**Background**

Fire crews lay one large supply hose to the fireground and split it there into attack lines. They need a hose dividing breeching: one 80 mm supply feeds three 65 mm lines, each opened and shut separately. It lies on the ground, gets dragged and kicked, and is worked by gloved hands in the dark.

**Goals**

- Each line opens or shuts in one sweep of an arm, with at most 250 N at the hand at working pressure.
- A boot or dragged hose pushing 200 N anywhere on a control must not shift it from open or shut. The hand that works it frees it, with at most 40 N extra.
- The crew can see which lines are open.
- A gloved hand can turn any hose coupling while its neighbours are coupled.
- Debris of 45 mm passes every open line.
- One person carries it in one hand: at most 7 kg dry, with 200 N of upward pull on the handhold.

**Constraints**

- Hose couplings are symmetrical two-lug halves that swivel on their hoses and close clockwise: 89 ± 0.5 mm between lugs and 125 mm across at the supply, 81 ± 0.5 mm and 111 mm at the lines.
- Working pressure 1.6 MPa; proof 2.4 MPa without yielding.
- Fresh and salt water, foam, −30 to +50 °C. It must drain against frost.
- Stowed, all valves open or all shut, it fits 350 × 420 × 230 mm (length, width, height).
- 3,000 a year, at a middle price: crews pay for reliability, but not for show.
- We have CNC turning and milling, a paint line, assembly and water-test benches. Regular suppliers do castings, forgings, plastic and rubber mouldings, sheet metal, springs, heat treatment, plating and standard parts.

---

**Getting 45 mm of debris through three valves**

The passage settles the valve. A butterfly's disc stands in the middle of the stream, so to pass 45 mm on either side it needs a bore of over 90 mm, wider than the supply hose. A screw-down valve must lift its disc 45 mm, which is eleven turns at a 4 mm pitch, not one sweep of an arm. A ball valve turns 90° and leaves a straight hole. I bore the ball 50 mm and make it 76 mm across.

The ball floats between two PTFE seats. The slot for its stem lies across the bore, so when the valve is shut the slot runs along the flow and pressure pushes the ball onto the outlet seat. That thrust is π × 27.5² × 1.6 = 3.8 kN, or about 6 MPa on the seat and 9 MPa at proof, where PTFE yields at about 10. An O-ring behind this seat gives the preload at low pressure. The rear seat only carries the ball and has no seal, so the supply doesn't clamp the ball, but with no notch across that seat, the chamber of a shut valve can only seep back to the inlet when the divider is tipped up.

The seat meets the ball at a slope, which raises 3.8 kN to 5.5 kN. With friction of 0.1 at a mean arm of 32 mm, turning takes about 18 N m. My lever reaches 125 mm and the hand sits at about 85 mm, so it feels 18 / 0.085 = 210 N. A lever 25 mm shorter would put the hand at 60 mm and 300 N, over the limit.

Balls are 6061 aluminium, hard anodised. Each holds about 95 cm³ of metal, so three in stainless steel would add 1.5 kg and take the divider to 7.4 kg.

**Three couplings side by side**

Three parallel outlets with 50 mm for gloved fingers between couplings need 3 × 111 + 2 × 50 = 433 mm, more than the locker's 420. A fan fits. I turn the outer branches 42° off the middle one, a mild bend for the water. The valve bulbs are 96 mm across, so neighbouring centres need that distance if the bulbs aren't to merge; at 135 mm from where the axes meet they are 2 × 135 × sin 21° = 96.8 mm apart. The coupling faces lie 79.5 mm further out.

With a lever along its branch, an outer valve is open, and it shuts outward. The middle lever can't work that way: swung square to its branch, it would hit the open lever next to it. It swings 45° to each side instead, and at either end lies nearly parallel to its neighbour when that is open. Its stem therefore has the square turned 45° against the tang, and the levers are all alike. A plain double arrow cast beside the middle lever would show its swing but not which end is open. The mark there has a head at the open end and a bar at the shut one; a label wouldn't outlast the dragging.

**Keeping a lever where it was left**

Seat friction alone won't resist a boot, and a separate catch needs a second hand. I put a rocking key inside a hollow lever. Its fin stands out of the lever's top and its nose drops 3 mm into a notch in the stem boss. A hand closing round the lever presses the fin and lifts the nose about 4 mm. There is a notch at each end of travel, and a raised rim on the boss stops the lever's flanks there.

The spring has 1 mm wire, 7 mm outside and four active coils: 70,000 / (8 × 6³ × 4) = 10 N/mm. Its length goes from 13 mm free to 11 mm latched and 8.5 mm pressed, so it gives 20 to 45 N on a 15 mm arm. Full release takes about 15 N at the middle of the fin.

Lever and key are pressure die cast in A380. At 9,000 of each a year the dies pay, and the hollow shapes come almost free, provided that every pocket has draft. The lever's square is cored small and broached.

**The body and what screws into it**

The branching waterway needs a sand core, which rules out pressure die casting. I cast the body in A356 in a gravity die round one core, and have it heat treated to T6. Walls are 6.5 mm, with 1.5 mm of stock on the bored seats. Bridges and a thin web tie neighbouring branches together; the web has an 11 mm hole on each side, chamfered 1 mm at both faces because a bare drilled edge can cut a hand. Four feet hold the inlet coupling 5.5 mm off the ground and the outlets 12.5 mm. Each foot is cored from its sole, so that it freezes with the wall. The body is powder coated.

Each ball goes in from its outlet, so a screwed sleeve closes the port and holds the front seat. Its flange stops on the port's mouth, which fixes the O-ring's squeeze at a fifth. Sleeves are turned from 6061 tube and anodised.

The hoses' coupling halves swivel, so mine can be fixed. Each claw ring is one 6061 forging with its threaded spigot; the hooks and their tracks are undercut and have to be milled. Four hooks share each joint. At proof, with pressure counted over the whole seal, an outlet hook bears π × 35.3² × 2.4 / 4 = 2.3 kN on 58 mm², or 40 MPa; an inlet hook bears about 47 MPa. Moulded nitrile lips seal face to face, and water pressure presses them harder.

The stems are stainless 303, turned from bar. Pressure pushes each one outward with π/4 × 17² × 1.6 = 363 N. A collar under a screwed brass gland holds it in, with a PTFE ring between.

The T grip is glass-filled nylon, moulded over a knurled M12 stud, and stands between the valves, where most of the weight is. O-rings, washers, screws, spring pins and the lock nut are bought.

**Order of assembly**

In each branch: rear seat, ball with its slot up, then the greased stem with O-ring and thrust ring, and the gland. The front seat and the sleeve follow from the outlet. Spring, key and pin go into the lever on the bench; lever, washers and screw go on from above. Then come gaskets, claw rings with their face seals, and the grip. Low-strength thread locker holds glands, sleeves and rings, so they can be serviced. Every body is tested with water.

**Where it stands against the brief**

- Couplings: met, 89 and 81 mm between lugs, 125 and 111 mm across.
- Passage: met, 50 mm at the ball, the narrowest place.
- Proof pressure: to be tested. I estimate about 105 MPa in the body and 146 in one corner, against a yield of 165 that depends on the T6. The root of a bridge may also hide a small void, and the seats' 9 MPa is close to the 10 at which PTFE yields, and at 50 °C it yields sooner. The first castings must be X-rayed at that root, and the seats made wider or of filled PTFE.
- One sweep of an arm: met, 90°.
- Hand force: 210 N by the sum above; friction to be tested.
- Holding against 200 N: missed from above, since a boot on the fin frees the key and leaves the lever to seat friction. Before release the latch must be freed from the lever's underside and shielded from boot and hose, with its forces and stresses worked out afresh and a test with a hose dragged beneath. From the side, to be tested: at the lever's tip that is 25 N m, or 1.4 kN at the nose, on about 12 mm²: some 115 MPa against a yield of 160.
- Release: met by calculation from the fin's middle to its far end, 15 to 10 N. At its near end I get 36 N, too close to 40 to count on, so that is to be tested.
- Seeing which lines are open: met for the outer lines, where an open lever lies along its branch. Not shown for the middle one: it stands at 45° either way, and only a 1 mm mark in the body's own blue tells open from shut. The mark needs a contrasting colour and a trial in the dark.
- Room for gloves: to be tested. Coupled hose halves are 50 mm apart at the closest; a wider fan would give more, for a sharper bend.
- Mass: met, 5.9 kg.
- Handhold: met by calculation. The stud sees 200 / 84 = 2.4 MPa, or 200 × 46.5 / 94 = 99 MPa in bending if the pull is all at one end of the grip, against a yield of about 205. I estimate 6 MPa at the grip's sharp pocket corners, where moist nylon bears about 100.
- Stowage: met, within 308 × 381 × 204 mm. The outer levers pass outside that width only while they swing.
- Temperature, salt water and foam: to be tested.
- Draining: not shown. The rear seats need a drain notch, which isn't in the model yet, and then a frost test.
- Price: not costed, and the bought-in heat treatment will weigh on it. Suppliers' quotes have yet to be gathered and added up.

One more weak spot is mine. The pressed key carries the hand's whole grip, and at 300 N I expect just under 150 MPa against 160, a thin margin that I can't release on: the new latch needs thicker walls beside its spring. The model still has the latch freed from the lever's top.

design.py (build123d, millimetres) builds the pieces and their assembly, and ends with product, the parts list, where each made piece names the folder of its shop programs. Its other words: bodies: what moves as one, the first standing still; joins: how the copies of a body hold; joints: a tree, each at 0 in the pose drawn; stops: copies that meet at the end of a range; springs: their two ends; order: each copy with the way it comes from, and how far; show: about six seconds of the product at work; yearly: how many are made in a year; spec: the ratings, loads, sizes and flows of such a product.

FILE: design.py
"""Three-way fire hose divider: one 80 mm supply hose feeds three 65 mm lines through latching ball valves."""
from functools import cache
from math import cos, radians, sin, sqrt, tan
from typing import NamedTuple

from build123d import *


# Layout. The body's origin is where the port axes meet; u runs outward from a ball's centre.
AXIS_H, FAN, REACH, SWING = 68, 42, 135, 90
BRANCHES = (180, 180 + FAN, 180 - FAN)  # middle, near and far outlet
FIRST_NOTCH = (-SWING / 2, 0, -SWING)  # the side levers shut outward; the middle one swings to both sides
OUTLET_U, INLET_X = 79.5, 37.5  # coupling faces
LUGS_AT = (165, 127, 172, 30)  # how the four claw rings stand

# Body
WALL, STOCK, CAST_DRAFT = 6.5, 1.5, 2
BULB_R, PIPE_R, MIDDLE_PIPE_R, FLARE_R = 48, 34, 32.5, 35
COLLAR_R, COLLAR_U, MOUTH_U, MOUTH_EDGE = 49.5, 17, 41, 0.8
DECK_R, DECK_Z, DECK_EDGE = 93, 33.8, 10
NECK_R, SHOULDER_X, SHOULDER_R = 47.5, -22, 13
BRIDGE_R, BRIDGE_Z, BRIDGE_EDGE = 153, 21, 9  # joins neighbouring chambers
WEB_R, WEB_T, WEB_HOLE, WEB_HOLE_R, WEB_HOLE_EDGE = 180, 8, 11, 168, 1
FOOT_D, FOOT_U, NECK_FOOT_X = 15, 12, 4  # feet under the valves and the neck keep all claw rings off the ground
FOOT_CORE_D, FOOT_CORE_DEPTH = 6, 19.5  # each foot is cored from its sole, so that it freezes with the wall
BOSS_R, BOSS_Z, RIM_R, RIM_Z = 19.5, 64, 15.2, 69
NOTCH_W, NOTCH_U, NOTCH_DEPTH, NOTCH_CORNER = 8, 12.7, 3, 1.5
POST_X, POST_R, POST_Z = -96.5, 11, 54
POST_THREAD, POST_DRILLED = 15, 17.8
ARROW_U, ARROW_L, ARROW_W, ARROW_HEAD, ARROW_H = 24, 12, 3, 4.5, 1  # raised marks on the collars
SWING_ARROW_R, SWING_ARROW_HALF, SHUT_BAR = 28, 16, (8, 4)  # a head marks the open end, a bar the shut one

# Valve
BALL_R, BALL_END, BORE_R, SLOT_Z, TANG_W, TANG_PLAY = 38, 28, 25, 30, 10, 0.2
SEAT_R, SEAT_LIP_R, SEAT_RING_R, SEAT_U, SEAT_FLOAT = 34, 29.5, 30.5, 33, 0.2
REAR_SEAT_R, SEAT_PLAY, SEAT_RING_BORE = 30.5, 0.1, 60  # the O-ring is stretched onto its seat
THROAT_R, CHAMBER_U, SEAL_BORE_R, SEAL_BORE_U = 25.5, 15, 39.5, 25
CORD, GROOVE_W, GROOVE_DEPTH = 2.5, 3.15, 2  # all O-rings, squeezed by a fifth
PITCH, THREAD_DEPTH, RELIEF_W = 1.5, 1.1, 3.15  # all fine threads
STEM_D, STEM_GROOVE_Z, STEM_COLLAR_D, STEM_COLLAR_Z, THRUST_Z, THRUST_T = 17, 44, 20, 50, 53.3, 1.5
STEM_PLAY, STEM_FLOAT = 0.1, 0.3  # across, packed with waterproof grease, and along
SQUARE, SCREW_D, SCREW_L, SCREW_THREAD, SCREW_DRILLED = 14, 10, 16, 14.5, 17
GLAND_R, GLAND_T = 12.5, 0.8
GLAND_THREAD, GLAND_TAPPED, GLAND_BORE, GLAND_SLOT_W, GLAND_SLOT_DEPTH = 22, 11.6, STEM_D, 4, 2.5

# Outlet sleeve
SLEEVE_R, FLANGE_R, FLANGE_T, SPANNER_W, SPANNER_L, SPANNER_DEPTH = 40.5, 44.5, 2.5, 6, 4, 2.5
SLEEVE_THREAD, NOSE_U, NOSE_LEAD, NOSE_GROOVE_U = 84, 17, 3, 18.6


class Coupling(NamedTuple):
    """The radii of a hose coupling, from the outside inward."""
    ring: float
    track: float
    ledge: float
    lug: float
    head: float
    thread: float
    bore: float


OUTLET = Coupling(55.5, 50.5, 47, 40.5, 37.3, 34, 26.5)  # Storz 65 face: 81 between the lugs
INLET = Coupling(62.5, 56.5, 53, 44.5, 42.3, 39, 31.5)  # Storz 75-B face: 89 between the lugs
RING_T, FLOOR, HOOK_Z, LUG_H, LUG_EDGE, LUG_BEVEL = 15.5, 10.3, 5.3, 10, 2.5, 2  # from the face
LUG_HALF, RUNOUT_END, ENTRY_START, ENTRY_LEAD = 12, 28, 130, 4  # degrees from the middle of a lug
LEDGE_T, RAMP, RAMP_TOP, TRACK_END = 2, 2.8, 64, 41  # the ledge thickens up to a level land, at whose end the mate's hook stops
HOOK_PLAY, LUG_PLAY, HOOK_LEAD = 0.5, 0.6, (2, 3)  # the hook's leading corner is cut back
GAP_CORNER, TRACK_END_R = 2.5, 6.5
SPIGOT_FRONT, SPIGOT_L, TAPER_L, HEAD_WALL, BACK_GAP = 0.3, 32, 12, 2, 0.8
SEAL_W, SEAL_PROUD, SEAL_RIM, LIP_DROP = 6.5, 1.2, 0.2, 2
SEAL_DEPTH, BEAD, BEAD_H, SEAL_STRETCH = 6, 0.8, 2, 0.8  # the seal's bead is stretched into an undercut
GASKET_T, GASKET_SET = 5, 4  # free and squeezed
SHANK, GASKET_SEAT = RING_T + BACK_GAP, SPIGOT_L + GASKET_SET  # from the face to the socket's mouth and floor
MOUTH_X = INLET_X - SHANK

# Lever and latch key, from the middle of the hub's underside
HUB_Z, HUB_R, HUB_H = 65.5, 14.5, 11
LEVER_L, LEVER_W, HEEL, TIP_Z, BELLY_R = 125, 22.5, 22, 34, 116
ARCH, ARCH_R, SLOT_FROM, SLOT_TO = (91, -40.5), 89, 58, 117
CHANNEL_W, CHANNEL_U, CEILING, ROOF = 15, 10.8, 6.4, 3.8
GUIDE_W, GUIDE_END, TAPER_U = 8, 21, 3  # thick cheeks guide the key's nose right over the notch
DRAFT_OUT, DRAFT_IN, EDGE, LOW_EDGE = 1.2, 2, 1, 0.5
PIN, PIN_D, PIN_L = (41, 20.5), 3, 20
KEY_HOLE = 3.3  # the spring pin bulges between the cheeks
KEY_W, FIN_HIGH, FIN_LOW, FIN_R = 14.6, (107, 70.5), (59.6, 52.5), 80
NOSE_W, NOSE_END, NOSE_Z = 7.4, 24.7, BOSS_Z - NOTCH_DEPTH - HUB_Z
KEY_BELLY = [(14.8, -1.6), (16.2, NOSE_Z), (19.5, NOSE_Z), (24, -3.3), (36.5, 9), (44, 17.3), (62, 29.5), (108, 44.5)]
KEY_BACK = [(59, 35.5), (38.5, 25.5), (30, 15.8), (22.7, 3), (15.3, 1.8)]
FIN_CORE, FIN_CORE_W = [(63, 25), (104.5, 25), (102.5, 64), (85, 60.5), (64.5, 49)], 7.2
KEY_SWING, KEY_RIDE = 9.5, 7.5  # degrees: pressed to its stop; riding on the rim
SPRING_D, SPRING_WIRE, SPRING_COILS, SPRING_L, SPRING_FREE = 7, 1, 4, 11, 13  # slim, so that the key's walls beside it bear a hand's grip; lets go at 15 N on the fin
SPRING_ARM, SPRING_SUNK, SPRING_LEAN = 15, 2.8, 45
LEVER_FLARE, KEY_FLARE = 1.6, 0.7  # of the spring's two seats
POCKET_R, POCKET_H, POCKET_SHIFT, POCKET_REACH = SPRING_D / 2 + 0.2, 8, 3.8, SPRING_D / 2 + 6.3  # their floor and mouth
FLOOR_RUN, MOUTH_RUN = 0.3, 5.6  # lengths of the flat flanks in the key's seat
SPRING_PRESSED = round(SPRING_L - (SPRING_ARM + SPRING_D / 2) * sin(radians(KEY_RIDE)), 1)
WASHER_T, SPRING_WASHER_T = 2, 2.2
STEM_TOP = HUB_Z + HUB_H  # flush, so that the screw's preload goes through the washer into the stem

# T grip, from the foot of its shank
GRIP_Z, GRIP_L, GRIP_W, GRIP_H, GRIP_END_H, GRIP_UNDER, GRIP_SHANK, GRIP_EDGE = 76, 93, 19, 46, 43, 31, 19, 2
GRIP_WALL, GRIP_POCKET_L, GRIP_POCKETS = 2.8, 16, ((17.4, 21.8), (35.5, 20.3))  # place of each and height of its cut, which starts 10 below the grip's underside
STUD_D, STUD_PITCH, NUT_H = 12, 1.75, 10.8
STUD_L, STUD_IN, STUD_THREAD, STUD_KNURL = 77, 43, 37, 34  # the knurl keeps the grip from turning

ON_END = (Align.CENTER, Align.CENTER, Align.MIN)
VALVES = [Rot(0, 0, a) * Pos(REACH, 0, 0) for a in BRANCHES]
CROTCHES = [Rot(0, 0, 180 + side * FAN / 2) for side in (1, -1)]
OUTWARD = Location(Plane.YZ)  # lays a round piece along a port
PIVOT = Pos(PIN[0], 0, PIN[1])
SPRING_SEAT = PIVOT * Rot(0, -SPRING_LEAN, 0) * Pos(-SPRING_ARM, 0, -SPRING_SUNK)


def turned(outline):
    """A solid about z from its outline of (radius, height)."""
    with BuildPart() as part:
        with BuildSketch(Plane.XZ):
            Polygon(*outline, align=None)
        revolve(axis=Axis.Z)
    return part.part


def tube(inner, outer, height):
    return turned([(inner, 0), (outer, 0), (outer, height), (inner, height)])


def drafted(half_plan, draft, foot, height=85):
    """A plan, symmetric about x, drawn upward with draft."""
    with BuildPart() as part:
        with BuildSketch(Plane.XY.offset(foot)):
            Polygon(*[(u, -v) for u, v in half_plan], *half_plan[::-1], align=None)
        extrude(amount=height, taper=draft)
    return part.part


def blended(first, second, radius):
    """Two solids, joined with a fillet."""
    with BuildPart() as part:
        add(first)
        add(second)
        fillet(part.edges(Select.NEW), radius)
    return part.part


def rod(d, length):
    """Downward from z = 0, with a chamfered tip."""
    return turned([(0, 0), (d / 2, 0), (d / 2, 0.6 - length), (d / 2 - 0.6, -length), (0, -length)])


def tapped(d, pitch, depth, drilled):
    """A blind thread, downward from z = 0."""
    core = (d - pitch) / 2
    return turned([(0, 0), (d / 2, 0), (d / 2, -depth), (core, -depth), (core, -drilled), (0, -drilled - core * tan(radians(20)))])


# Body
def post(radius, top, foot):
    """A cast boss, drafted from its top toward its foot."""
    return turned([(0, foot), (radius + abs(top - foot) * tan(radians(CAST_DRAFT)), foot), (radius, top), (0, top)])


def cast_foot(x):
    with BuildPart() as foot:
        add(Pos(x, 0, 0) * post(FOOT_D / 2, -AXIS_H, -PIPE_R))
        fillet(foot.edges().group_by(Axis.Z)[0], 2)
    return foot.part


def foot_core():
    with BuildPart() as core:
        add(post(FOOT_CORE_D / 2, FOOT_CORE_DEPTH - AXIS_H, -AXIS_H - 1))
        fillet(core.edges().group_by(Axis.Z)[-1], 2)
    return core.part


def branch(pipe_r, start):
    """Pipe, flare and bulb of one outlet with its stem boss and foot, along x from the ball's centre."""
    flare = Vector(-sqrt((BULB_R + FLARE_R) ** 2 - (pipe_r + FLARE_R) ** 2), pipe_r + FLARE_R)
    meet = flare * BULB_R / (BULB_R + FLARE_R)
    with BuildPart() as bulb:
        with BuildSketch():
            with BuildLine():
                Polyline((0, BULB_R), (MOUTH_U, BULB_R), (MOUTH_U, 0), (start, 0), (start, pipe_r), (flare.X, pipe_r))
                RadiusArc((flare.X, pipe_r), meet, -FLARE_R)
                RadiusArc(meet, (0, BULB_R), BULB_R)
            make_face()
        revolve(axis=Axis.X)
    return blended(blended(Rot(-90, 0, 0) * bulb.part, post(BOSS_R, RIM_Z, PIPE_R), 2), cast_foot(FOOT_U), 2)


def deck(wall=0):
    """The flat-topped chamber between the side pipes."""
    with BuildPart() as part:
        with BuildSketch(Plane.XZ) as section:
            Rectangle(DECK_R - wall, 2 * (DECK_Z - wall), align=(Align.MIN, Align.CENTER))
            fillet(section.vertices().group_by(Axis.X)[-1], DECK_EDGE - wall / 2)
        revolve(axis=Axis.Z, revolution_arc=2 * FAN)
    return Rot(0, 0, BRANCHES[2]) * part.part


def rib(start, end, height, edge, width):
    """A rib along x with a rounded, drafted end."""
    back = end - height * tan(radians(CAST_DRAFT))
    with BuildPart() as part:
        with BuildSketch(Plane.XZ) as section:
            Polygon((start, -height), (back, -height), (end, 0), (back, height), (start, height), align=None)
            fillet(section.vertices().group_by(Axis.X)[1], edge)
        extrude(amount=width / 2, both=True)
    return part.part


def arrow(swing):
    """A mark on a collar: along the outlet, as its lever lies when open, or round the stem of the lever that swings to both sides, from shut to open."""
    with BuildPart() as mark:
        with BuildSketch(Plane.XY.offset(COLLAR_R - 2)):
            if swing:
                SlotArc(CenterArc((0, 0), SWING_ARROW_R, -SWING_ARROW_HALF, 2 * SWING_ARROW_HALF), ARROW_W)
                with Locations(Rot(0, 0, -SWING_ARROW_HALF) * Pos(SWING_ARROW_R, 0)):
                    Rectangle(*SHUT_BAR)
                heads = [Rot(0, 0, SWING_ARROW_HALF) * Pos(SWING_ARROW_R, 0) * Rot(0, 0, 90)]
            else:
                with Locations((ARROW_U, 0)):
                    Rectangle(ARROW_L - ARROW_HEAD, ARROW_W, align=(Align.MIN, Align.CENTER))
                heads = [Pos(ARROW_U + ARROW_L - ARROW_HEAD, 0)]
            with Locations(*heads):
                RegularPolygon(ARROW_HEAD, 3)
        extrude(amount=2 + 2 * ARROW_H, taper=2 * CAST_DRAFT)
        Cylinder(COLLAR_R + ARROW_H, 2 * MOUTH_U, rotation=(0, 90, 0), mode=Mode.INTERSECT)
    return mark.part


@cache
def body_outside():
    side = branch(PIPE_R, 10 - REACH)
    middle = blended(branch(MIDDLE_PIPE_R, -60), Pos(-POST_X - REACH, 0, 0) * post(POST_R, POST_Z, BORE_R), 2)
    with BuildPart() as neck:
        with BuildSketch() as section:
            Polygon((MOUTH_X, 0), (MOUTH_X, NECK_R), (SHOULDER_X, NECK_R), (SHOULDER_X, 0), align=None)
            fillet(section.vertices().group_by(Axis.Y)[-1].sort_by(Axis.X)[0], SHOULDER_R)
        revolve(axis=Axis.X)
    shell = blended(deck() + VALVES[1] * side + VALVES[2] * side, blended(neck.part, cast_foot(NECK_FOOT_X), 2), 6) + VALVES[0] * middle
    for crotch in CROTCHES:
        shell = blended(shell, crotch * rib(70, BRIDGE_R, BRIDGE_Z, BRIDGE_EDGE, 32), 2)
    with BuildPart() as body:
        add(shell)
        with Locations(*[v * OUTWARD for v in VALVES]):
            add(turned([(0, COLLAR_U), (BULB_R - 0.5, COLLAR_U), (COLLAR_R, COLLAR_U + 2), (COLLAR_R, MOUTH_U - MOUTH_EDGE),
                        (COLLAR_R - MOUTH_EDGE, MOUTH_U), (0, MOUTH_U)]))
        with Locations(*CROTCHES):
            add(rib(BRIDGE_R - 10, WEB_R, WEB_T / 2, 1, 36))
        add([v * arrow(swing) for v, swing in zip(VALVES, (True, False, False))])
        with Locations(*[v * Pos(FOOT_U, 0, 0) for v in VALVES], (NECK_FOOT_X, 0, 0)):
            add(foot_core(), mode=Mode.SUBTRACT)
    return body.part


CORED_PORT, CORED_INLET = SLEEVE_THREAD / 2 - PITCH / 2 - STOCK, INLET.thread - PITCH / 2 - STOCK


def chamber(pipe_r, start):
    """The cored room of one branch, with stock on all that is bored"""
    inner, pocket, seal, floor = BULB_R - WALL, REAR_SEAT_R - STOCK, SEAL_BORE_R - STOCK, STOCK - SEAT_U
    meet = (-sqrt(inner**2 - pocket**2), pocket)
    with BuildPart() as room:
        with BuildSketch():
            with BuildLine():
                Polyline((0, inner), (CHAMBER_U - 4, inner), (CHAMBER_U, seal), (SEAL_BORE_U, seal), (SEAL_BORE_U + 3, CORED_PORT),
                         (MOUTH_U + 5, CORED_PORT), (MOUTH_U + 5, 0), (start, 0), (start, pipe_r - WALL), (-50, pipe_r - WALL),
                         (-SEAT_U - 5, THROAT_R), (floor, THROAT_R), (floor, pocket), meet)
                RadiusArc(meet, (0, inner), inner)
            make_face()
        revolve(axis=Axis.X)
    return Rot(-90, 0, 0) * room.part


@cache
def waterway():
    """All that the sand core leaves free"""
    side, seat = chamber(PIPE_R, 15 - REACH), INLET_X - GASKET_SEAT
    with BuildPart() as inlet:
        with BuildSketch(Plane.XZ) as section:
            Polygon((0, MOUTH_X + 5), (CORED_INLET, MOUTH_X + 5), (CORED_INLET, seat + STOCK), (INLET.bore, seat + STOCK), (INLET.bore, seat - 4),
                    (NECK_R - 8, seat - 8), (NECK_R - 8, SHOULDER_X + 10), (NECK_R - 12, SHOULDER_X + 6), (BORE_R - 2, SHOULDER_X + 2),
                    (0, SHOULDER_X + 2), align=None)
            fillet(section.vertices().filter_by(lambda v: v.X > INLET.bore and v.Y < MOUTH_X), 2)
        revolve(axis=Axis.Z)
    with BuildPart() as room:
        add(deck(WALL) + VALVES[1] * side + VALVES[2] * side)
        split(bisect_by=Plane.YZ.offset(seat - 9), keep=Keep.BOTTOM)
        add([VALVES[0] * chamber(MIDDLE_PIPE_R, -65), OUTWARD * inlet.part])
    return room.part


def socket_outline(radius, mouth, relief, floor):
    """A threaded socket with a relief above its floor"""
    return [(radius + 0.3, mouth), (radius, mouth - 0.3), (radius, floor + relief), (radius + 0.3, floor + relief), (radius + 0.3, floor)]


def boss_cuts():
    """The lever's recess, which leaves the stop rim; the two latch notches; the stem's bore."""
    gland, stem, thread_end, flank = GLAND_THREAD / 2, STEM_D / 2, BOSS_Z - GLAND_TAPPED, -LEVER_W / 2
    with BuildPart() as cuts:
        with BuildSketch(Plane.XY.offset(BOSS_Z)):
            Circle(RIM_R)
            Polygon((0, flank), (25, flank), (25, 25), (flank, 25), (flank, 0), align=None)
        extrude(amount=10)
        with BuildSketch(Plane.XY.offset(BOSS_Z - NOTCH_DEPTH)):
            with PolarLocations(NOTCH_U + 5, 2, angular_range=2 * SWING):
                RectangleRounded(10, NOTCH_W, NOTCH_CORNER)
        extrude(amount=10)
        add(turned([(0, BALL_R), (stem, BALL_R), (stem, STEM_COLLAR_Z - 0.9), (stem + 0.5, STEM_COLLAR_Z), (gland - PITCH / 2, STEM_COLLAR_Z),
                    (gland - PITCH / 2, thread_end), (gland, thread_end), (gland, BOSS_Z), (0, BOSS_Z)]))
    return cuts.part


def web_hole():
    """Chamfered on both sides of the web, so that it doesn't cut a hand"""
    hole, face = WEB_HOLE / 2, WEB_T / 2
    flare = hole + WEB_HOLE_EDGE + 1
    return turned([(0, -face - 1), (flare, -face - 1), (hole, WEB_HOLE_EDGE - face), (hole, face - WEB_HOLE_EDGE), (flare, face + 1), (0, face + 1)])


def make_body():
    port = [(0, MOUTH_U), *socket_outline(SLEEVE_THREAD / 2, MOUTH_U, RELIEF_W, SEAL_BORE_U), (SEAL_BORE_R + 0.7, SEAL_BORE_U),
            (SEAL_BORE_R, SEAL_BORE_U - 1.5), (SEAL_BORE_R, 5), (REAR_SEAT_R + SEAT_PLAY, 5), (REAR_SEAT_R + SEAT_PLAY, -SEAT_U), (0, -SEAT_U)]
    inlet = [(0, MOUTH_X), *socket_outline(INLET.thread, MOUTH_X, 2 * RELIEF_W, INLET_X - GASKET_SEAT), (0, INLET_X - GASKET_SEAT)]
    with BuildPart() as body:
        add(body_outside())
        add(waterway(), mode=Mode.SUBTRACT)
        add([v * OUTWARD * turned(port) for v in VALVES] + [OUTWARD * turned(inlet)], mode=Mode.SUBTRACT)
        with Locations(*[v * Rot(0, 0, a) for v, a in zip(VALVES, FIRST_NOTCH)]):
            add(boss_cuts(), mode=Mode.SUBTRACT)
        with Locations(*[c * Pos(WEB_HOLE_R, 0, 0) for c in CROTCHES]):
            add(web_hole(), mode=Mode.SUBTRACT)
        with Locations((POST_X, 0, POST_Z)):
            add(tapped(STUD_D, STUD_PITCH, POST_THREAD, POST_DRILLED), mode=Mode.SUBTRACT)
    return body.part


# Couplings: z runs outward from the coupling's face.
def polar(radius, degrees):
    return radius * cos(radians(degrees)), radius * sin(radians(degrees))


def lug_radii(c):
    """Of the lug's stem and hook."""
    return c.ledge - LUG_PLAY, c.track - HOOK_PLAY


def seal_groove(c):
    """Its inner and outer radius, and the heights of its floor and inner lip."""
    return c.head - HEAD_WALL - SEAL_W, c.head - HEAD_WALL, -SPIGOT_FRONT - SEAL_DEPTH, -SPIGOT_FRONT - LIP_DROP


def channel_corners(c):
    """Radius and angle of each corner of the room for the mate's lug: run-out gap, ledge, entry gap. Flanks and arcs take turns."""
    return [(c.head, LUG_HALF), (c.track, LUG_HALF), (c.track, RUNOUT_END), (c.ledge, RUNOUT_END),
            (c.ledge, ENTRY_START - ENTRY_LEAD), (c.track, ENTRY_START), (c.track, 180 - LUG_HALF), (c.head, 180 - LUG_HALF)]


def lug_channel(c):
    corners = channel_corners(c)
    with BuildSketch() as channel:
        with BuildLine():
            for k in range(0, len(corners), 2):
                (radius, start), end = corners[k - 1], corners[k][1]
                CenterArc((0, 0), radius, start, end - start)
                Line(polar(*corners[k]), polar(*corners[k + 1]))
        make_face()
    return channel.sketch


def hook_track(c):
    """The room under the ledge: a ramp that draws the mate's hook in, a level land that bears it, and a round end that stops it."""
    land, turn = -LEDGE_T - RAMP, ENTRY_START + ENTRY_LEAD - RAMP_TOP
    with BuildPart() as ramp:
        with BuildSketch(Plane.XZ):
            with Locations((c.ledge, land)):
                Rectangle(24, 12, align=(Align.CENTER, Align.MAX))
        sweep(path=Helix(RAMP * 360 / turn, 1.3 * RAMP, c.ledge), is_frenet=True)
        revolve(ramp.faces().filter_by(Plane.XZ)[0], -Axis.Z, RAMP_TOP)
    with BuildPart() as track:
        with BuildSketch(Plane.XY.offset(-FLOOR)):
            SlotArc(CenterArc((0, 0), c.track - TRACK_END_R, TRACK_END, ENTRY_START + 3 * ENTRY_LEAD - TRACK_END), 2 * TRACK_END_R)
        extrude(amount=FLOOR)
        add(Rot(0, 0, RAMP_TOP) * ramp.part, mode=Mode.INTERSECT)
    return track.part

def hooked_lug(c):
    """Its leading flank lies on the xz plane; both ends of its tip are bevelled."""
    (stem, hook), (deep, long) = lug_radii(c), HOOK_LEAD
    with BuildPart() as lug:
        with BuildSketch(Plane.XZ) as section:
            Polygon((c.lug, -SPIGOT_FRONT), (stem, -SPIGOT_FRONT), (stem, HOOK_Z), (hook, HOOK_Z), (hook, LUG_H), (c.lug, LUG_H), align=None)
            fillet(section.vertices().group_by(Axis.Y)[-1], LUG_EDGE)
        revolve(axis=-Axis.Z, revolution_arc=2 * LUG_HALF)
        split(bisect_by=Plane((hook - deep, 0, 0), z_dir=(long, deep, 0)), keep=Keep.BOTTOM)
        for outward in (90, -90 - 2 * LUG_HALF):
            split(bisect_by=Plane((0, 0, LUG_H - LUG_BEVEL), z_dir=(*polar(1, outward), 1)), keep=Keep.BOTTOM)
    return lug.part

def make_claw_ring(c):
    """One piece with its threaded spigot. A coupling spanner on the lugs screws it home on its shoulder, which squeezes the gasket by a fifth."""
    inner, outer, floor, lip = seal_groove(c)
    root = c.thread - THREAD_DEPTH
    with BuildPart() as ring:
        with BuildSketch(Plane.XZ) as section:
            Polygon((c.bore, -SPIGOT_L), (root, -SPIGOT_L), (c.thread, THREAD_DEPTH - SPIGOT_L), (c.thread, -SHANK - RELIEF_W), (root, -SHANK - RELIEF_W),
                    (root, -SHANK), (c.head, -SHANK), (c.head, -RING_T), (c.ring, -RING_T), (c.ring, 0), (c.lug + 1, 0), (c.lug + 1, -SPIGOT_FRONT),
                    (outer, -SPIGOT_FRONT), (outer, floor), (inner - BEAD, floor), (inner - BEAD, floor + BEAD_H), (inner, floor + BEAD_H), (inner, lip),
                    (c.bore + 1, lip), (c.bore, -TAPER_L), align=None)
            fillet(section.vertices().group_by(Axis.X)[-1], EDGE)
        revolve(axis=Axis.Z)
        with BuildSketch(Plane.XY.offset(-FLOOR)) as channels:
            with PolarLocations(0, 2):
                add(lug_channel(c))
            fillet([v for v in channels.vertices() if abs(Vector(v).length - c.ledge) > 0.1], GAP_CORNER)
        extrude(amount=FLOOR, mode=Mode.SUBTRACT)
        with PolarLocations(0, 2):
            add(hook_track(c), mode=Mode.SUBTRACT)
        with PolarLocations(0, 2, LUG_HALF):
            add(hooked_lug(c))
    return ring.part


def make_face_seal(c):
    """Only the lip stands proud and flexes."""
    inner, outer, floor, lip = seal_groove(c)
    bead = inner - BEAD - SEAL_STRETCH
    with BuildPart() as seal:
        with BuildSketch(Plane.XZ) as section:
            Polygon((bead, floor), (outer + 0.1, floor), (outer + 0.1, SEAL_RIM), (outer - 2.5, SEAL_RIM), (inner + 1, SEAL_PROUD), (inner, SEAL_PROUD),
                    (inner, 0), (outer - 2.5, -1.5), (outer - 2.5, lip - 0.4), (inner - SEAL_STRETCH, lip - 1), (inner - SEAL_STRETCH, floor + BEAD_H),
                    (bead, floor + BEAD_H), align=None)
            fillet(section.vertices().group_by(Axis.Y)[-1], 0.5)
        revolve(axis=Axis.Z)
    return seal.part


def make_gasket(c):
    return tube(c.bore, c.thread - 1, GASKET_T)


def make_sleeve():
    """Holds the front seat against the ball; z is u."""
    major, nose, groove, pocket = SLEEVE_THREAD / 2, SEAL_BORE_R - 0.05, SEAL_BORE_R - GROOVE_DEPTH, SEAT_R + SEAT_PLAY
    end, floor, flange, start, root = OUTLET_U - SHANK, OUTLET_U - GASKET_SEAT, MOUTH_U + FLANGE_T, SEAL_BORE_U + 1.5, major - THREAD_DEPTH
    with BuildPart() as sleeve:
        with BuildSketch(Plane.XZ) as section:
            Polygon((groove - 2.3, NOSE_U), (nose - 0.5, NOSE_U), (nose, NOSE_U + 0.5), (nose, NOSE_GROOVE_U), (groove, NOSE_GROOVE_U),
                    (groove, NOSE_GROOVE_U + GROOVE_W), (nose, NOSE_GROOVE_U + GROOVE_W), (nose, start), (root, start), (major, start + THREAD_DEPTH),
                    (major, MOUTH_U - RELIEF_W), (root, MOUTH_U - RELIEF_W), (root, MOUTH_U), (FLANGE_R, MOUTH_U), (FLANGE_R, flange), (SLEEVE_R, flange),
                    (SLEEVE_R, end - 0.5), (SLEEVE_R - 0.5, end), *socket_outline(OUTLET.thread, end, 2 * RELIEF_W, floor),
                    (THROAT_R, floor), (THROAT_R, SEAT_U), (pocket, SEAT_U), (pocket, NOSE_U + NOSE_LEAD), align=None)
            fillet(section.vertices().filter_by(lambda v: abs(v.Y - flange) < 0.1 and v.X > SLEEVE_R - 1), 1.5)
        revolve(axis=Axis.Z)
        with BuildSketch(Plane.YZ.offset(SLEEVE_R - SPANNER_DEPTH), Plane.YZ.offset(SPANNER_DEPTH - SLEEVE_R - 5)):
            with Locations((0, end)):
                Rectangle(SPANNER_W, 2 * SPANNER_L)  # notches for a hook spanner
        extrude(amount=5, mode=Mode.SUBTRACT)
    return sleeve.part


# Valve
def make_ball():
    """Bored along z. The slot lies across the bore, so that the shut ball floats onto its seat."""
    with BuildPart() as ball:
        with BuildSketch(Plane.XZ):
            Circle(BALL_R)
            with Locations((BORE_R, 0)):
                Rectangle(BALL_R, 2 * BALL_END, align=(Align.MIN, Align.CENTER), mode=Mode.INTERSECT)
        revolve(axis=Axis.Z)
        with Locations((0, SLOT_Z, 0)):
            Box(2 * BALL_R, BALL_R, TANG_W + TANG_PLAY, align=(Align.CENTER, Align.MIN, Align.CENTER), mode=Mode.SUBTRACT)
    return ball.part


SEAT_FACE = sqrt(BALL_R**2 - SEAT_LIP_R**2)


def seat_ring(*back):
    """A ring that fits the ball, from the outline of its rim and back."""
    with BuildPart() as seat:
        with BuildSketch(Plane.XZ):
            Polygon((THROAT_R, SEAT_FACE), *back, align=None)
            Circle(BALL_R, mode=Mode.SUBTRACT)
        revolve(axis=Axis.Z)
    return seat.part


def make_seat():
    """Bears the shut ball on a broad heel. Its O-ring lies outside the ball's contact, so trapped water lifts the seat and escapes."""
    step, heel = SEAT_U - GROOVE_DEPTH, SEAT_U - SEAT_FLOAT
    return seat_ring((SEAT_R, SEAT_FACE), (SEAT_R, step), (SEAT_RING_R, step), (SEAT_RING_R, heel), (THROAT_R, heel))


def make_rear_seat():
    """Only carries the ball: with no seal behind it, the supply passes it and doesn't clamp the ball."""
    return seat_ring((REAR_SEAT_R, SEAT_FACE), (REAR_SEAT_R, SEAT_U), (THROAT_R, SEAT_U))


STEM_R, STEM_TIP, TANG_TOP = (STEM_D - STEM_PLAY) / 2, SLOT_Z + 0.5 + STEM_FLOAT, BALL_R + 0.5 + STEM_FLOAT


def make_stem(turn=0):
    """turn: the angle of the square against the tang."""
    groove, collar = STEM_D / 2 - GROOVE_DEPTH, STEM_COLLAR_D / 2
    with BuildPart() as stem:
        add(turned([(0, STEM_TIP), (STEM_R - 0.5, STEM_TIP), (STEM_R, STEM_TIP + 0.5), (STEM_R, STEM_GROOVE_Z), (groove, STEM_GROOVE_Z),
                    (groove, STEM_GROOVE_Z + GROOVE_W), (STEM_R, STEM_GROOVE_Z + GROOVE_W), (STEM_R, STEM_COLLAR_Z + STEM_FLOAT),
                    (collar, STEM_COLLAR_Z + STEM_FLOAT), (collar, THRUST_Z), (STEM_R, THRUST_Z), (STEM_R, STEM_TOP - 0.5), (STEM_R - 0.5, STEM_TOP), (0, STEM_TOP)]))
        with BuildSketch(Plane.XY.offset(STEM_TIP)):
            Circle(STEM_D)
            Rectangle(TANG_W, 3 * STEM_D, mode=Mode.SUBTRACT)
        extrude(amount=TANG_TOP - STEM_TIP, mode=Mode.SUBTRACT)
        with BuildSketch(Plane.XY.offset(HUB_Z)):
            Circle(STEM_D)
            Rectangle(SQUARE - 0.05, SQUARE - 0.05, rotation=turn, mode=Mode.SUBTRACT)
        extrude(amount=HUB_H, mode=Mode.SUBTRACT)
        with Locations((0, 0, STEM_TOP)):
            add(tapped(SCREW_D, 1.5, SCREW_THREAD, SCREW_DRILLED), mode=Mode.SUBTRACT)
    return stem.part


def make_thrust_ring():
    return tube(STEM_D / 2 + 0.1, STEM_COLLAR_D / 2, THRUST_T)


GLAND_L, GLAND_RELIEF = BOSS_Z - THRUST_Z - THRUST_T, 2.5


def make_gland():
    """Bears the stem and keeps it from blowing out."""
    bore, major, root = GLAND_BORE / 2, GLAND_THREAD / 2, GLAND_THREAD / 2 - THREAD_DEPTH
    with BuildPart() as gland:
        add(turned([(bore, -GLAND_L), (root, -GLAND_L), (major, THREAD_DEPTH - GLAND_L), (major, -GLAND_RELIEF), (root, -GLAND_RELIEF), (root, 0),
                    (GLAND_R, 0), (GLAND_R, GLAND_T), (bore, GLAND_T)]))
        with Locations((0, 0, GLAND_T)):
            Box(3 * GLAND_R, GLAND_SLOT_W, 2 * GLAND_SLOT_DEPTH, mode=Mode.SUBTRACT)  # for a tubular key from above
    return gland.part


# Lever and latch
def lever_pocket():
    """The spring's seat in the lever, widened on one side and on its flanks so that it leaves the die"""
    with BuildPart() as pocket:
        with BuildSketch():
            Circle(POCKET_R)
        with BuildSketch(Plane.XY.offset(POCKET_H)):
            with Locations((POCKET_SHIFT, 0)):
                Ellipse(POCKET_REACH, SPRING_D / 2 + LEVER_FLARE)
        loft()
    return pocket.part


def key_pocket():
    """The spring's seat in the key: flat, drafted flanks let it leave the die between narrow walls"""
    floor, mouth = (0, 0, POCKET_R, FLOOR_RUN, POCKET_R), (POCKET_H, POCKET_SHIFT, POCKET_REACH, MOUTH_RUN, SPRING_D / 2 + KEY_FLARE)
    with BuildPart() as pocket:
        for height, shift, reach, run, half in (floor, mouth):
            with BuildSketch(Plane.XY.offset(height)):
                with Locations((shift, 0)):
                    Ellipse(reach, half)
                split(bisect_by=Plane.YZ.offset(shift), keep=Keep.BOTTOM)
                with BuildLine():
                    Polyline((shift + run, half), (shift, half), (shift, -half), (shift + run, -half))
                    ThreePointArc((shift + run, -half), (shift + run + half, 0), (shift + run, half))
                make_face()
        loft()
    return pocket.part


def arch_at(radius, u=None, z=None):
    """A point on the lever's arch, from its reach or its height."""
    if u is None:
        return ARCH[0] - sqrt(radius**2 - (z - ARCH[1]) ** 2), z
    return u, ARCH[1] + sqrt(radius**2 - (u - ARCH[0]) ** 2)


def lever_channel():
    """The room for the key: open below, and through the roof at the slot."""
    start, end = arch_at(ARCH_R - ROOF, z=CEILING), arch_at(ARCH_R - ROOF, u=SLOT_FROM)
    with BuildPart() as channel:
        with BuildSketch(Plane.XZ):
            with BuildLine():
                Polyline(end, (SLOT_FROM + 0.6, 55), (SLOT_TO - 0.5, 55), (SLOT_TO + 2, -1), (CHANNEL_U, -1), (CHANNEL_U + 0.4, CEILING), start)
                RadiusArc(start, end, ARCH_R - ROOF)
            make_face()
        extrude(amount=LEVER_W, both=True)
        add(drafted([(0, GUIDE_W / 2), (GUIDE_END, GUIDE_W / 2), (GUIDE_END + TAPER_U, CHANNEL_W / 2), (2 * LEVER_L, CHANNEL_W / 2)], DRAFT_IN, -1),
            mode=Mode.INTERSECT)
        fillet(channel.edges().filter_by(lambda e: 0 < e.center().Z < 54 and abs(e.tangent_at(0.5).Y) < 0.9), 0.5)
    return channel.part


def lever_outside():
    shoulder, tip = arch_at(ARCH_R, z=HUB_H), arch_at(ARCH_R, u=LEVER_L - 0.3)
    with BuildPart() as lever:
        with BuildSketch(Plane.XZ) as side:
            with BuildLine():
                Polyline(shoulder, (0, HUB_H), (0, 0), (HEEL, 0))
                RadiusArc((HEEL, 0), (LEVER_L, TIP_Z), BELLY_R)
                Line((LEVER_L, TIP_Z), tip)
                RadiusArc(tip, shoulder, -ARCH_R)
            make_face()
            fillet(side.vertices().sort_by_distance((*shoulder, 0))[0], 8)
        extrude(amount=LEVER_W, both=True)
        add(drafted([(-5, LEVER_W / 2), (2 * LEVER_L, LEVER_W / 2)], DRAFT_OUT, 0), mode=Mode.INTERSECT)
        Cone(HUB_R, HUB_R - HUB_H * tan(radians(DRAFT_OUT)), HUB_H, align=ON_END, rotation=(0, 0, 180))
        fillet(lever.edges().filter_by(lambda e: abs(e.tangent_at(0.5).Z) > 0.99 and e.center().X > 0), 1.5)
        for z, radius in ((HUB_H, EDGE), (0, LOW_EDGE)):
            fillet(lever.edges().filter_by(lambda e: e.center().X < -5 and abs(e.center().Z - z) < 0.1), radius)
    return lever.part


def lever_hollows():
    return [lever_channel(), SPRING_SEAT * Pos(0, 0, SPRING_L) * Rot(0, 180, 0) * lever_pocket()]


def make_lever():
    with BuildPart() as lever:
        add(lever_outside())
        add(lever_hollows(), mode=Mode.SUBTRACT)
        Box(SQUARE, SQUARE, 3 * HUB_H, mode=Mode.SUBTRACT)  # broached to fit the stem
        with Locations(PIVOT * Rot(90, 0, 0)):
            Hole(PIN_D / 2)
    return lever.part


def fin_core():
    with BuildPart() as core:
        with BuildSketch(Plane.XZ):
            Polygon(*FIN_CORE, align=None)
        extrude(amount=KEY_W, both=True)
        add(drafted([(0, FIN_CORE_W / 2), (LEVER_L, FIN_CORE_W / 2)], DRAFT_IN, FIN_CORE[0][1]), mode=Mode.INTERSECT)
        fillet(core.edges().filter_by(lambda e: e.center().Z > FIN_CORE[0][1] + 1), 0.8)
    return core.part


def key_casting():
    """A rocker: pressing its fin lifts its nose out of the notch."""
    with BuildPart() as key:
        with BuildSketch(Plane.XZ) as side:
            with BuildLine():
                Polyline(FIN_LOW, *KEY_BACK, *KEY_BELLY, FIN_HIGH)
                RadiusArc(FIN_HIGH, FIN_LOW, -FIN_R)
            make_face()
            fillet(side.vertices().sort_by(Axis.Y)[-2:], 5)
        extrude(amount=KEY_W, both=True)
        add(drafted([(5, NOSE_W / 2), (NOSE_END, NOSE_W / 2), (NOSE_END + TAPER_U, KEY_W / 2), (LEVER_L, KEY_W / 2)], DRAFT_IN, NOSE_Z), mode=Mode.INTERSECT)
        fillet(key.edges().filter_by(lambda e: e.center().Z > FIN_LOW[1] - 3 and abs(e.tangent_at(0.5).Y) < 0.5 and e.geom_type != GeomType.LINE), 1.5)
        add([fin_core(), SPRING_SEAT * key_pocket()], mode=Mode.SUBTRACT)
    return key.part


def make_key():
    with BuildPart() as key:
        add(key_casting())
        with Locations(PIVOT * Rot(90, 0, 0)):
            Hole(KEY_HOLE / 2)
    return key.part


def make_spring(length):
    return tube(SPRING_D / 2 - SPRING_WIRE, SPRING_D / 2, length)


def grip_pockets():
    """Cored from below"""
    with BuildPart() as pockets:
        for y, depth in GRIP_POCKETS:
            with BuildSketch(Plane.XY.offset(GRIP_UNDER - 10)):
                with Locations((0, y), (0, -y)):
                    RectangleRounded(GRIP_W - 2 * GRIP_WALL, GRIP_POCKET_L, 1.2)
            extrude(amount=depth, taper=0.6)
    return pockets.part


def make_grip():
    half, shank, lean = GRIP_L / 2, GRIP_SHANK / 2, tan(radians(1))
    with BuildPart() as grip:
        with BuildSketch(Plane.YZ) as side:
            with BuildLine():
                right = [(shank - GRIP_UNDER * lean, 0), (shank, GRIP_UNDER - 1), (half - 0.3, GRIP_UNDER), (half, GRIP_END_H)]
                Polyline(*[(-y, z) for y, z in right[::-1]], *right)
                ThreePointArc(right[-1], (0, GRIP_H), (-half, GRIP_END_H))
            make_face()
            fillet(side.vertices().group_by(Axis.Y)[1], 6)
            fillet(side.vertices().filter_by(lambda v: abs(v.X) > half - 1 or v.Y < 1), GRIP_EDGE + 1)
        extrude(amount=GRIP_W, both=True)
        with BuildSketch(Plane.XZ):
            right = [(GRIP_W / 2 - GRIP_H * lean, -1), (GRIP_W / 2, GRIP_H + 1)]
            Polygon(*right, *[(-x, z) for x, z in right[::-1]], align=None)
        extrude(amount=GRIP_L, both=True, mode=Mode.INTERSECT)
        fillet([e for face in grip.faces().sort_by(SortBy.AREA)[-3:] if abs(face.normal_at().X) > 0.9 for e in face.edges()], GRIP_EDGE)
        add(grip_pockets(), mode=Mode.SUBTRACT)
        Cylinder(STUD_D / 2, STUD_IN, align=ON_END, mode=Mode.SUBTRACT)
    return grip.part


def make_stud():
    return rod(STUD_D, STUD_L)


# Bought parts
def make_o_ring(bore):
    with BuildPart() as ring:
        Torus((bore + CORD) / 2, CORD / 2)
    return ring.part


def make_screw():
    """ISO 7380 button head, M10."""
    with BuildPart() as screw:
        with BuildSketch(Plane.XZ):
            with BuildLine():
                Polyline((3.5, 5.5), (0, 5.5), (0, 0), (8.75, 0), (8.75, 0.8))
                RadiusArc((8.75, 0.8), (3.5, 5.5), -9)
            make_face()
        revolve(axis=Axis.Z)
        add(rod(SCREW_D, SCREW_L))
        with BuildSketch(Plane.XY.offset(2)):
            RegularPolygon(3, 6, major_radius=False)
        extrude(amount=4, mode=Mode.SUBTRACT)
    return screw.part


def make_spring_washer():
    with BuildPart() as washer:
        add(tube(5.1, 9, SPRING_WASHER_T))
        Box(10, 0.8, 10, align=(Align.MIN, Align.CENTER, Align.CENTER), mode=Mode.SUBTRACT)
    return washer.part


def make_nut():
    """ISO 4032, M12."""
    with BuildPart() as nut:
        with BuildSketch():
            RegularPolygon(9, 6, major_radius=False)
        extrude(amount=NUT_H)
        add(turned([(STUD_D / 2, 0), (9, 0), (10.5, 1.1), (10.5, NUT_H - 1.1), (9, NUT_H), (STUD_D / 2, NUT_H)]), mode=Mode.INTERSECT)
    return nut.part


# Places, for the middle, near and far valve
BASE = Pos(0, 0, AXIS_H)
CENTRES = [BASE * v for v in VALVES]
PORTS = [c * OUTWARD for c in CENTRES]
FACES = [p * Pos(0, 0, OUTLET_U) for p in PORTS] + [BASE * OUTWARD * Pos(0, 0, INLET_X)]
RINGS = [f * Rot(0, 0, a) for f, a in zip(FACES, LUGS_AT)]
GASKETS = [f * Pos(0, 0, (GASKET_SET - GASKET_T) / 2 - GASKET_SEAT) for f in FACES]
SPINDLES = [CENTRES[0] * Rot(0, 0, FIRST_NOTCH[0]), *CENTRES[1:]]
HUBS = [c * Pos(0, 0, HUB_Z) for c in CENTRES]
KEYS = [HUBS[0] * PIVOT * Rot(0, KEY_RIDE, 0) * PIVOT.inverse(), *HUBS[1:]]
GRIP = BASE * Pos(POST_X, 0, GRIP_Z)


def copies(piece, places, shift=Location()):
    return [place * shift * piece for place in places]

if __name__ == "__main__":
    assembly = Compound(children=[
        BASE * make_body(),  # Body-1
        *copies(make_sleeve(), PORTS),  # Outlet sleeve
        *copies(make_claw_ring(OUTLET), RINGS[:3]),  # Outlet claw ring
        *copies(make_face_seal(OUTLET), FACES[:3]),  # Outlet face seal
        *copies(make_gasket(OUTLET), GASKETS[:3]),  # Outlet gasket
        RINGS[3] * make_claw_ring(INLET),  # Inlet claw ring-1
        FACES[3] * make_face_seal(INLET),  # Inlet face seal-1
        GASKETS[3] * make_gasket(INLET),  # Inlet gasket-1
        *copies(make_ball(), SPINDLES, OUTWARD),  # Ball
        *copies(make_seat(), PORTS),  # Seat
        *copies(make_rear_seat(), PORTS, Rot(180, 0, 0)),  # Rear seat
        *copies(make_o_ring(SEAT_RING_BORE), PORTS, Pos(0, 0, SEAT_U - GROOVE_DEPTH / 2)),  # Seat O-ring
        *copies(make_o_ring(2 * (SEAL_BORE_R - GROOVE_DEPTH)), PORTS, Pos(0, 0, NOSE_GROOVE_U + GROOVE_W / 2)),  # Sleeve O-ring
        SPINDLES[0] * make_stem(SWING / 2),  # Middle stem-1
        *copies(make_stem(), SPINDLES[1:]),  # Side stem
        *copies(make_o_ring(STEM_D - 2 * GROOVE_DEPTH), CENTRES, Pos(0, 0, STEM_GROOVE_Z + GROOVE_W / 2)),  # Stem O-ring
        *copies(make_thrust_ring(), CENTRES, Pos(0, 0, THRUST_Z)),  # Thrust ring
        *copies(make_gland(), CENTRES, Pos(0, 0, BOSS_Z)),  # Gland
        *copies(make_lever(), HUBS),  # Lever
        *copies(make_key(), KEYS),  # Latch key
        *copies(tube(0.9, PIN_D / 2, PIN_L), HUBS, PIVOT * Rot(90, 0, 0) * Pos(0, 0, -PIN_L / 2)),  # Spring pin
        HUBS[0] * SPRING_SEAT * Pos(0, 0, SPRING_L - SPRING_PRESSED) * make_spring(SPRING_PRESSED),  # Middle latch spring-1
        *copies(make_spring(SPRING_L), HUBS[1:], SPRING_SEAT),  # Side latch spring
        *copies(tube(5.25, 10, WASHER_T), HUBS, Pos(0, 0, HUB_H)),  # Washer
        *copies(make_spring_washer(), HUBS, Pos(0, 0, HUB_H + WASHER_T) * Rot(0, 0, 60)),  # Spring washer
        *copies(make_screw(), HUBS, Pos(0, 0, HUB_H + WASHER_T + SPRING_WASHER_T)),  # Lever screw
        GRIP * make_grip(),  # T grip-1
        GRIP * Pos(0, 0, STUD_IN) * make_stud(),  # Stud-1
        BASE * Pos(POST_X, 0, POST_Z) * make_nut(),  # Lock nut-1
    ])


def at(place, x=0, y=0, z=0):
    return [round(v, 3) for v in (place * Pos(x, y, z)).position]


def way(place, x=0, y=0, z=0):
    return [round(v, 5) for v in (place * Pos(x, y, z)).position - place.position]

def thread(male, d, place, start, end, pitch=PITCH):
    return {"male": male, "d": d, "pitch": pitch, "from": at(place, z=start), "to": at(place, z=end)}


def put(copy, direction=None, travel=40):
    return {"put": [copy], "from": direction, "travel": travel} if direction else {"put": [copy]}


def group(name, steps, direction, travel):
    return [{"group": name, "steps": steps}, put("@" + name, direction, travel)]


def made(name, material, finish, *threads):
    return name, {"folder": name.lower().replace(" ", "_"), "material": material, "finish": finish, **({"threads": threads} if threads else {})}


def bought(name, standard, finish="stainless steel", material="stainless steel 304"):
    return name, {"bought": standard, "finish": finish, "material": material}


UP, DOWN, HERE = [0, 0, 1], [0, 0, -1], Location()
WROUGHT, NITRILE, SPRINGY = "aluminium 6061-T6", "rubber NBR", "stainless spring steel 301"
NAMES = ("middle", "near", "far")
STEMS = ("Middle stem-1", "Side stem-1", "Side stem-2")
SPRINGS = ("Middle latch spring-1", "Side latch spring-1", "Side latch spring-2")
COUPLINGS = [f"Outlet {{}}-{n}" for n in (1, 2, 3)] + ["Inlet {}-1"]
SOCKETS = [f"Outlet sleeve-{n}" for n in (1, 2, 3)] + ["Body-1"]
OPEN, SHUT = (SWING / 2, 0, 0), (-SWING / 2, SWING, -SWING)
LATCHED = (-KEY_RIDE, 0, 0)
bodies, joints, stops, springs, order = {"frame": ["Body-1"]}, [], [], [], [put("Body-1")]
joins = [["T grip-1", "Stud-1", "overmould"]]

for i, name in enumerate(NAMES):
    n, hub, out = i + 1, HUBS[i], way(CENTRES[i], x=1)
    valve, key, lever, latch = f"{name} valve", f"{name} key", f"Lever-{n}", f"Latch key-{n}"
    pressed, back = LATCHED[i] + KEY_SWING, [-v for v in out]
    # the shut ball and its seat also float along the flow
    bodies[valve] = [STEMS[i], SPRINGS[i], *[f"{p}-{n}" for p in ("Ball", "Stem O-ring", "Lever", "Spring pin", "Washer", "Spring washer", "Lever screw")]]
    bodies[key] = [latch]
    joins += [[f"Spring pin-{n}", lever, "press"], [f"Gland-{n}", "Body-1", "glue"],
              [f"Outlet sleeve-{n}", "Body-1", "glue"]]  # gland and sleeve are screwed in with low-strength thread locker
    joints += [{"name": valve, "type": "hinge", "on": "frame", "moves": valve, "at": at(hub), "axis": UP,
                "range": sorted((OPEN[i], SHUT[i])), "after": {key: pressed}, "holds_by": [latch, "Body-1"]},  # between the notches the seats' friction holds
               {"name": key, "type": "hinge", "on": valve, "moves": key, "at": at(hub * PIVOT), "axis": way(hub, y=1),
                "range": [LATCHED[i], pressed], **({"after": {valve: OPEN[i]}} if OPEN[i] else {})}]
    stops += [{"joint": valve, "at": end, "between": [lever, "Body-1"]} for end in (OPEN[i], SHUT[i])]
    stops += [{"joint": key, "at": LATCHED[i], "between": [latch, "Body-1"]}, {"joint": key, "at": pressed, "between": [latch, lever]}]
    springs.append({"copy": SPRINGS[i], "from": [key, at(KEYS[i] * SPRING_SEAT)], "to": [valve, at(hub * SPRING_SEAT, z=SPRING_L)]})
    # threaded pieces are screwed in and O-rings stretched on
    order += [put(f"Rear seat-{n}", out, 90),
              put(f"Ball-{n}", out, 90),
              *group(f"{name} stem", [put(STEMS[i]), put(f"Stem O-ring-{n}", DOWN), put(f"Thrust ring-{n}", UP)], UP, 50),
              put(f"Gland-{n}", UP),
              *group(f"{name} seat", [put(f"Seat-{n}"), put(f"Seat O-ring-{n}", out)], out, 40),
              *group(f"{name} sleeve", [put(f"Outlet sleeve-{n}"), put(f"Sleeve O-ring-{n}", back)], out, 40),
              *group(f"{name} lever", [put(lever), put(SPRINGS[i], way(hub * SPRING_SEAT, z=-1)), put(latch, DOWN, 80), put(f"Spring pin-{n}", way(hub, y=1))], UP, 30),
              put(f"Washer-{n}", UP), put(f"Spring washer-{n}", UP), put(f"Lever screw-{n}", UP)]

for name, piece, face, socket in zip((*NAMES, "inlet"), COUPLINGS, FACES, SOCKETS):
    out, (ring, seal, gasket) = way(face, z=1), map(piece.format, ("claw ring", "face seal", "gasket"))
    joins += [[seal, ring, "press"], [ring, socket, "glue"]]  # the seal is buttoned in; the ring too has thread locker
    order += [put(gasket, out), *group(f"{name} coupling", [put(ring), put(seal, out)], out, 40)]

order += group("grip", [put("Stud-1"), put("T grip-1", UP, 50), put("Lock nut-1", DOWN)], UP, 30)  # the grip is moulded on

product = {
    "name": "Three-way fire hose divider",
    "yearly": 3000,
    "pieces": dict([
        # foundry and forge send the body and the claw rings out for solution treatment and ageing to T6 before they are machined
        made("Body", "aluminium A356", "#0a50d2 paint", thread(False, 2 * INLET.thread, OUTWARD, MOUTH_X, INLET_X - GASKET_SEAT + 2 * RELIEF_W),
             *[thread(False, SLEEVE_THREAD, v * OUTWARD, MOUTH_U, SEAL_BORE_U + RELIEF_W) for v in VALVES],
             *[thread(False, GLAND_THREAD, v, BOSS_Z, BOSS_Z - GLAND_TAPPED) for v in VALVES],
             thread(False, STUD_D, Pos(POST_X, 0, 0), POST_Z, POST_Z - POST_THREAD, STUD_PITCH)),
        made("Outlet sleeve", WROUGHT, "aluminium", thread(True, SLEEVE_THREAD, HERE, MOUTH_U - RELIEF_W, SEAL_BORE_U + 1.5),
             thread(False, 2 * OUTLET.thread, HERE, OUTLET_U - SHANK, OUTLET_U - GASKET_SEAT + 2 * RELIEF_W)),
        *[piece for name, c in (("Outlet", OUTLET), ("Inlet", INLET)) for piece in (
            made(f"{name} claw ring", WROUGHT, "aluminium", thread(True, 2 * c.thread, HERE, -SHANK - RELIEF_W, -SPIGOT_L)),
            made(f"{name} face seal", NITRILE, "black rubber"),
            made(f"{name} gasket", NITRILE, "black rubber"))],
        made("Ball", WROUGHT, "aluminium"),
        made("Seat", "PTFE", "white plastic"),
        made("Rear seat", "PTFE", "white plastic"),
        made("Middle stem", "stainless steel 303", "stainless steel"),
        made("Side stem", "stainless steel 303", "stainless steel"),
        made("Thrust ring", "PTFE", "white plastic"),
        made("Gland", "brass C360", "brass", thread(True, GLAND_THREAD, HERE, -GLAND_RELIEF, -GLAND_L)),
        made("Lever", "aluminium A380", "silver paint"),
        made("Latch key", "aluminium A380", "silver paint"),
        made("Middle latch spring", SPRINGY, "stainless steel"),
        made("Side latch spring", SPRINGY, "stainless steel"),
        made("T grip", "PA6-GF30", "black plastic"),
        made("Stud", "stainless steel 303", "stainless steel", thread(True, STUD_D, HERE, -STUD_L, STUD_THREAD - STUD_L, STUD_PITCH)),
        bought("Seat O-ring", f"ORING {SEAT_RING_BORE}x{CORD}", "black rubber", NITRILE),
        bought("Sleeve O-ring", f"ORING {2 * (SEAL_BORE_R - GROOVE_DEPTH):g}x{CORD}", "black rubber", NITRILE),
        bought("Stem O-ring", f"ORING {STEM_D - 2 * GROOVE_DEPTH}x{CORD}", "black rubber", NITRILE),
        bought("Spring pin", f"spring pin ISO 8752 {PIN_D} x {PIN_L}", material=SPRINGY),
        bought("Washer", f"ISO7089 M{SCREW_D}"),
        bought("Spring washer", f"split lock washer DIN 127 B {SCREW_D}", material=SPRINGY),
        bought("Lever screw", f"ISO7380 M{SCREW_D}x{SCREW_L}"),
        bought("Lock nut", f"ISO4032 M{STUD_D}"),
    ]),
    "bodies": bodies, "joins": joins, "joints": joints, "stops": stops, "springs": springs, "order": order,
    "show": [{"move": {"near key": KEY_SWING, "far key": KEY_SWING, "middle key": KEY_SWING - KEY_RIDE}, "seconds": 0.5},
             {"move": {f"{name} valve": a for name, a in zip(NAMES, SHUT)}, "seconds": 1.8},
             {"move": {f"{name} key": a for name, a in zip(NAMES, LATCHED)}, "seconds": 0.4},
             {"move": {f"{name} key": a + KEY_SWING for name, a in zip(NAMES, LATCHED)}, "seconds": 0.4},
             {"move": {f"{name} valve": a for name, a in zip(NAMES, OPEN)}, "seconds": 1.8},
             {"move": {f"{name} key": a for name, a in zip(NAMES, LATCHED)}, "seconds": 0.4}],
    "spec": {
        "size": [307, 371, 204], "grams": 5900,
        "loads": [{"in": "Body-1", "bar": 16}, {"on": "T grip-1", "newtons": 200, "way": UP},
                  *[{"joint": f"{name} valve", "newtons": 200} for name in NAMES]],
        "flows": [{"of": "water", "bar": 16, "in": at(FACES[3], z=-20), "out": at(FACES[i], z=-SPIGOT_L),
                   "open": {f"{name} valve": OPEN[i]}, "shut": {f"{name} valve": SHUT[i]}, "bore": 48} for i, name in enumerate(NAMES)],
    },
}
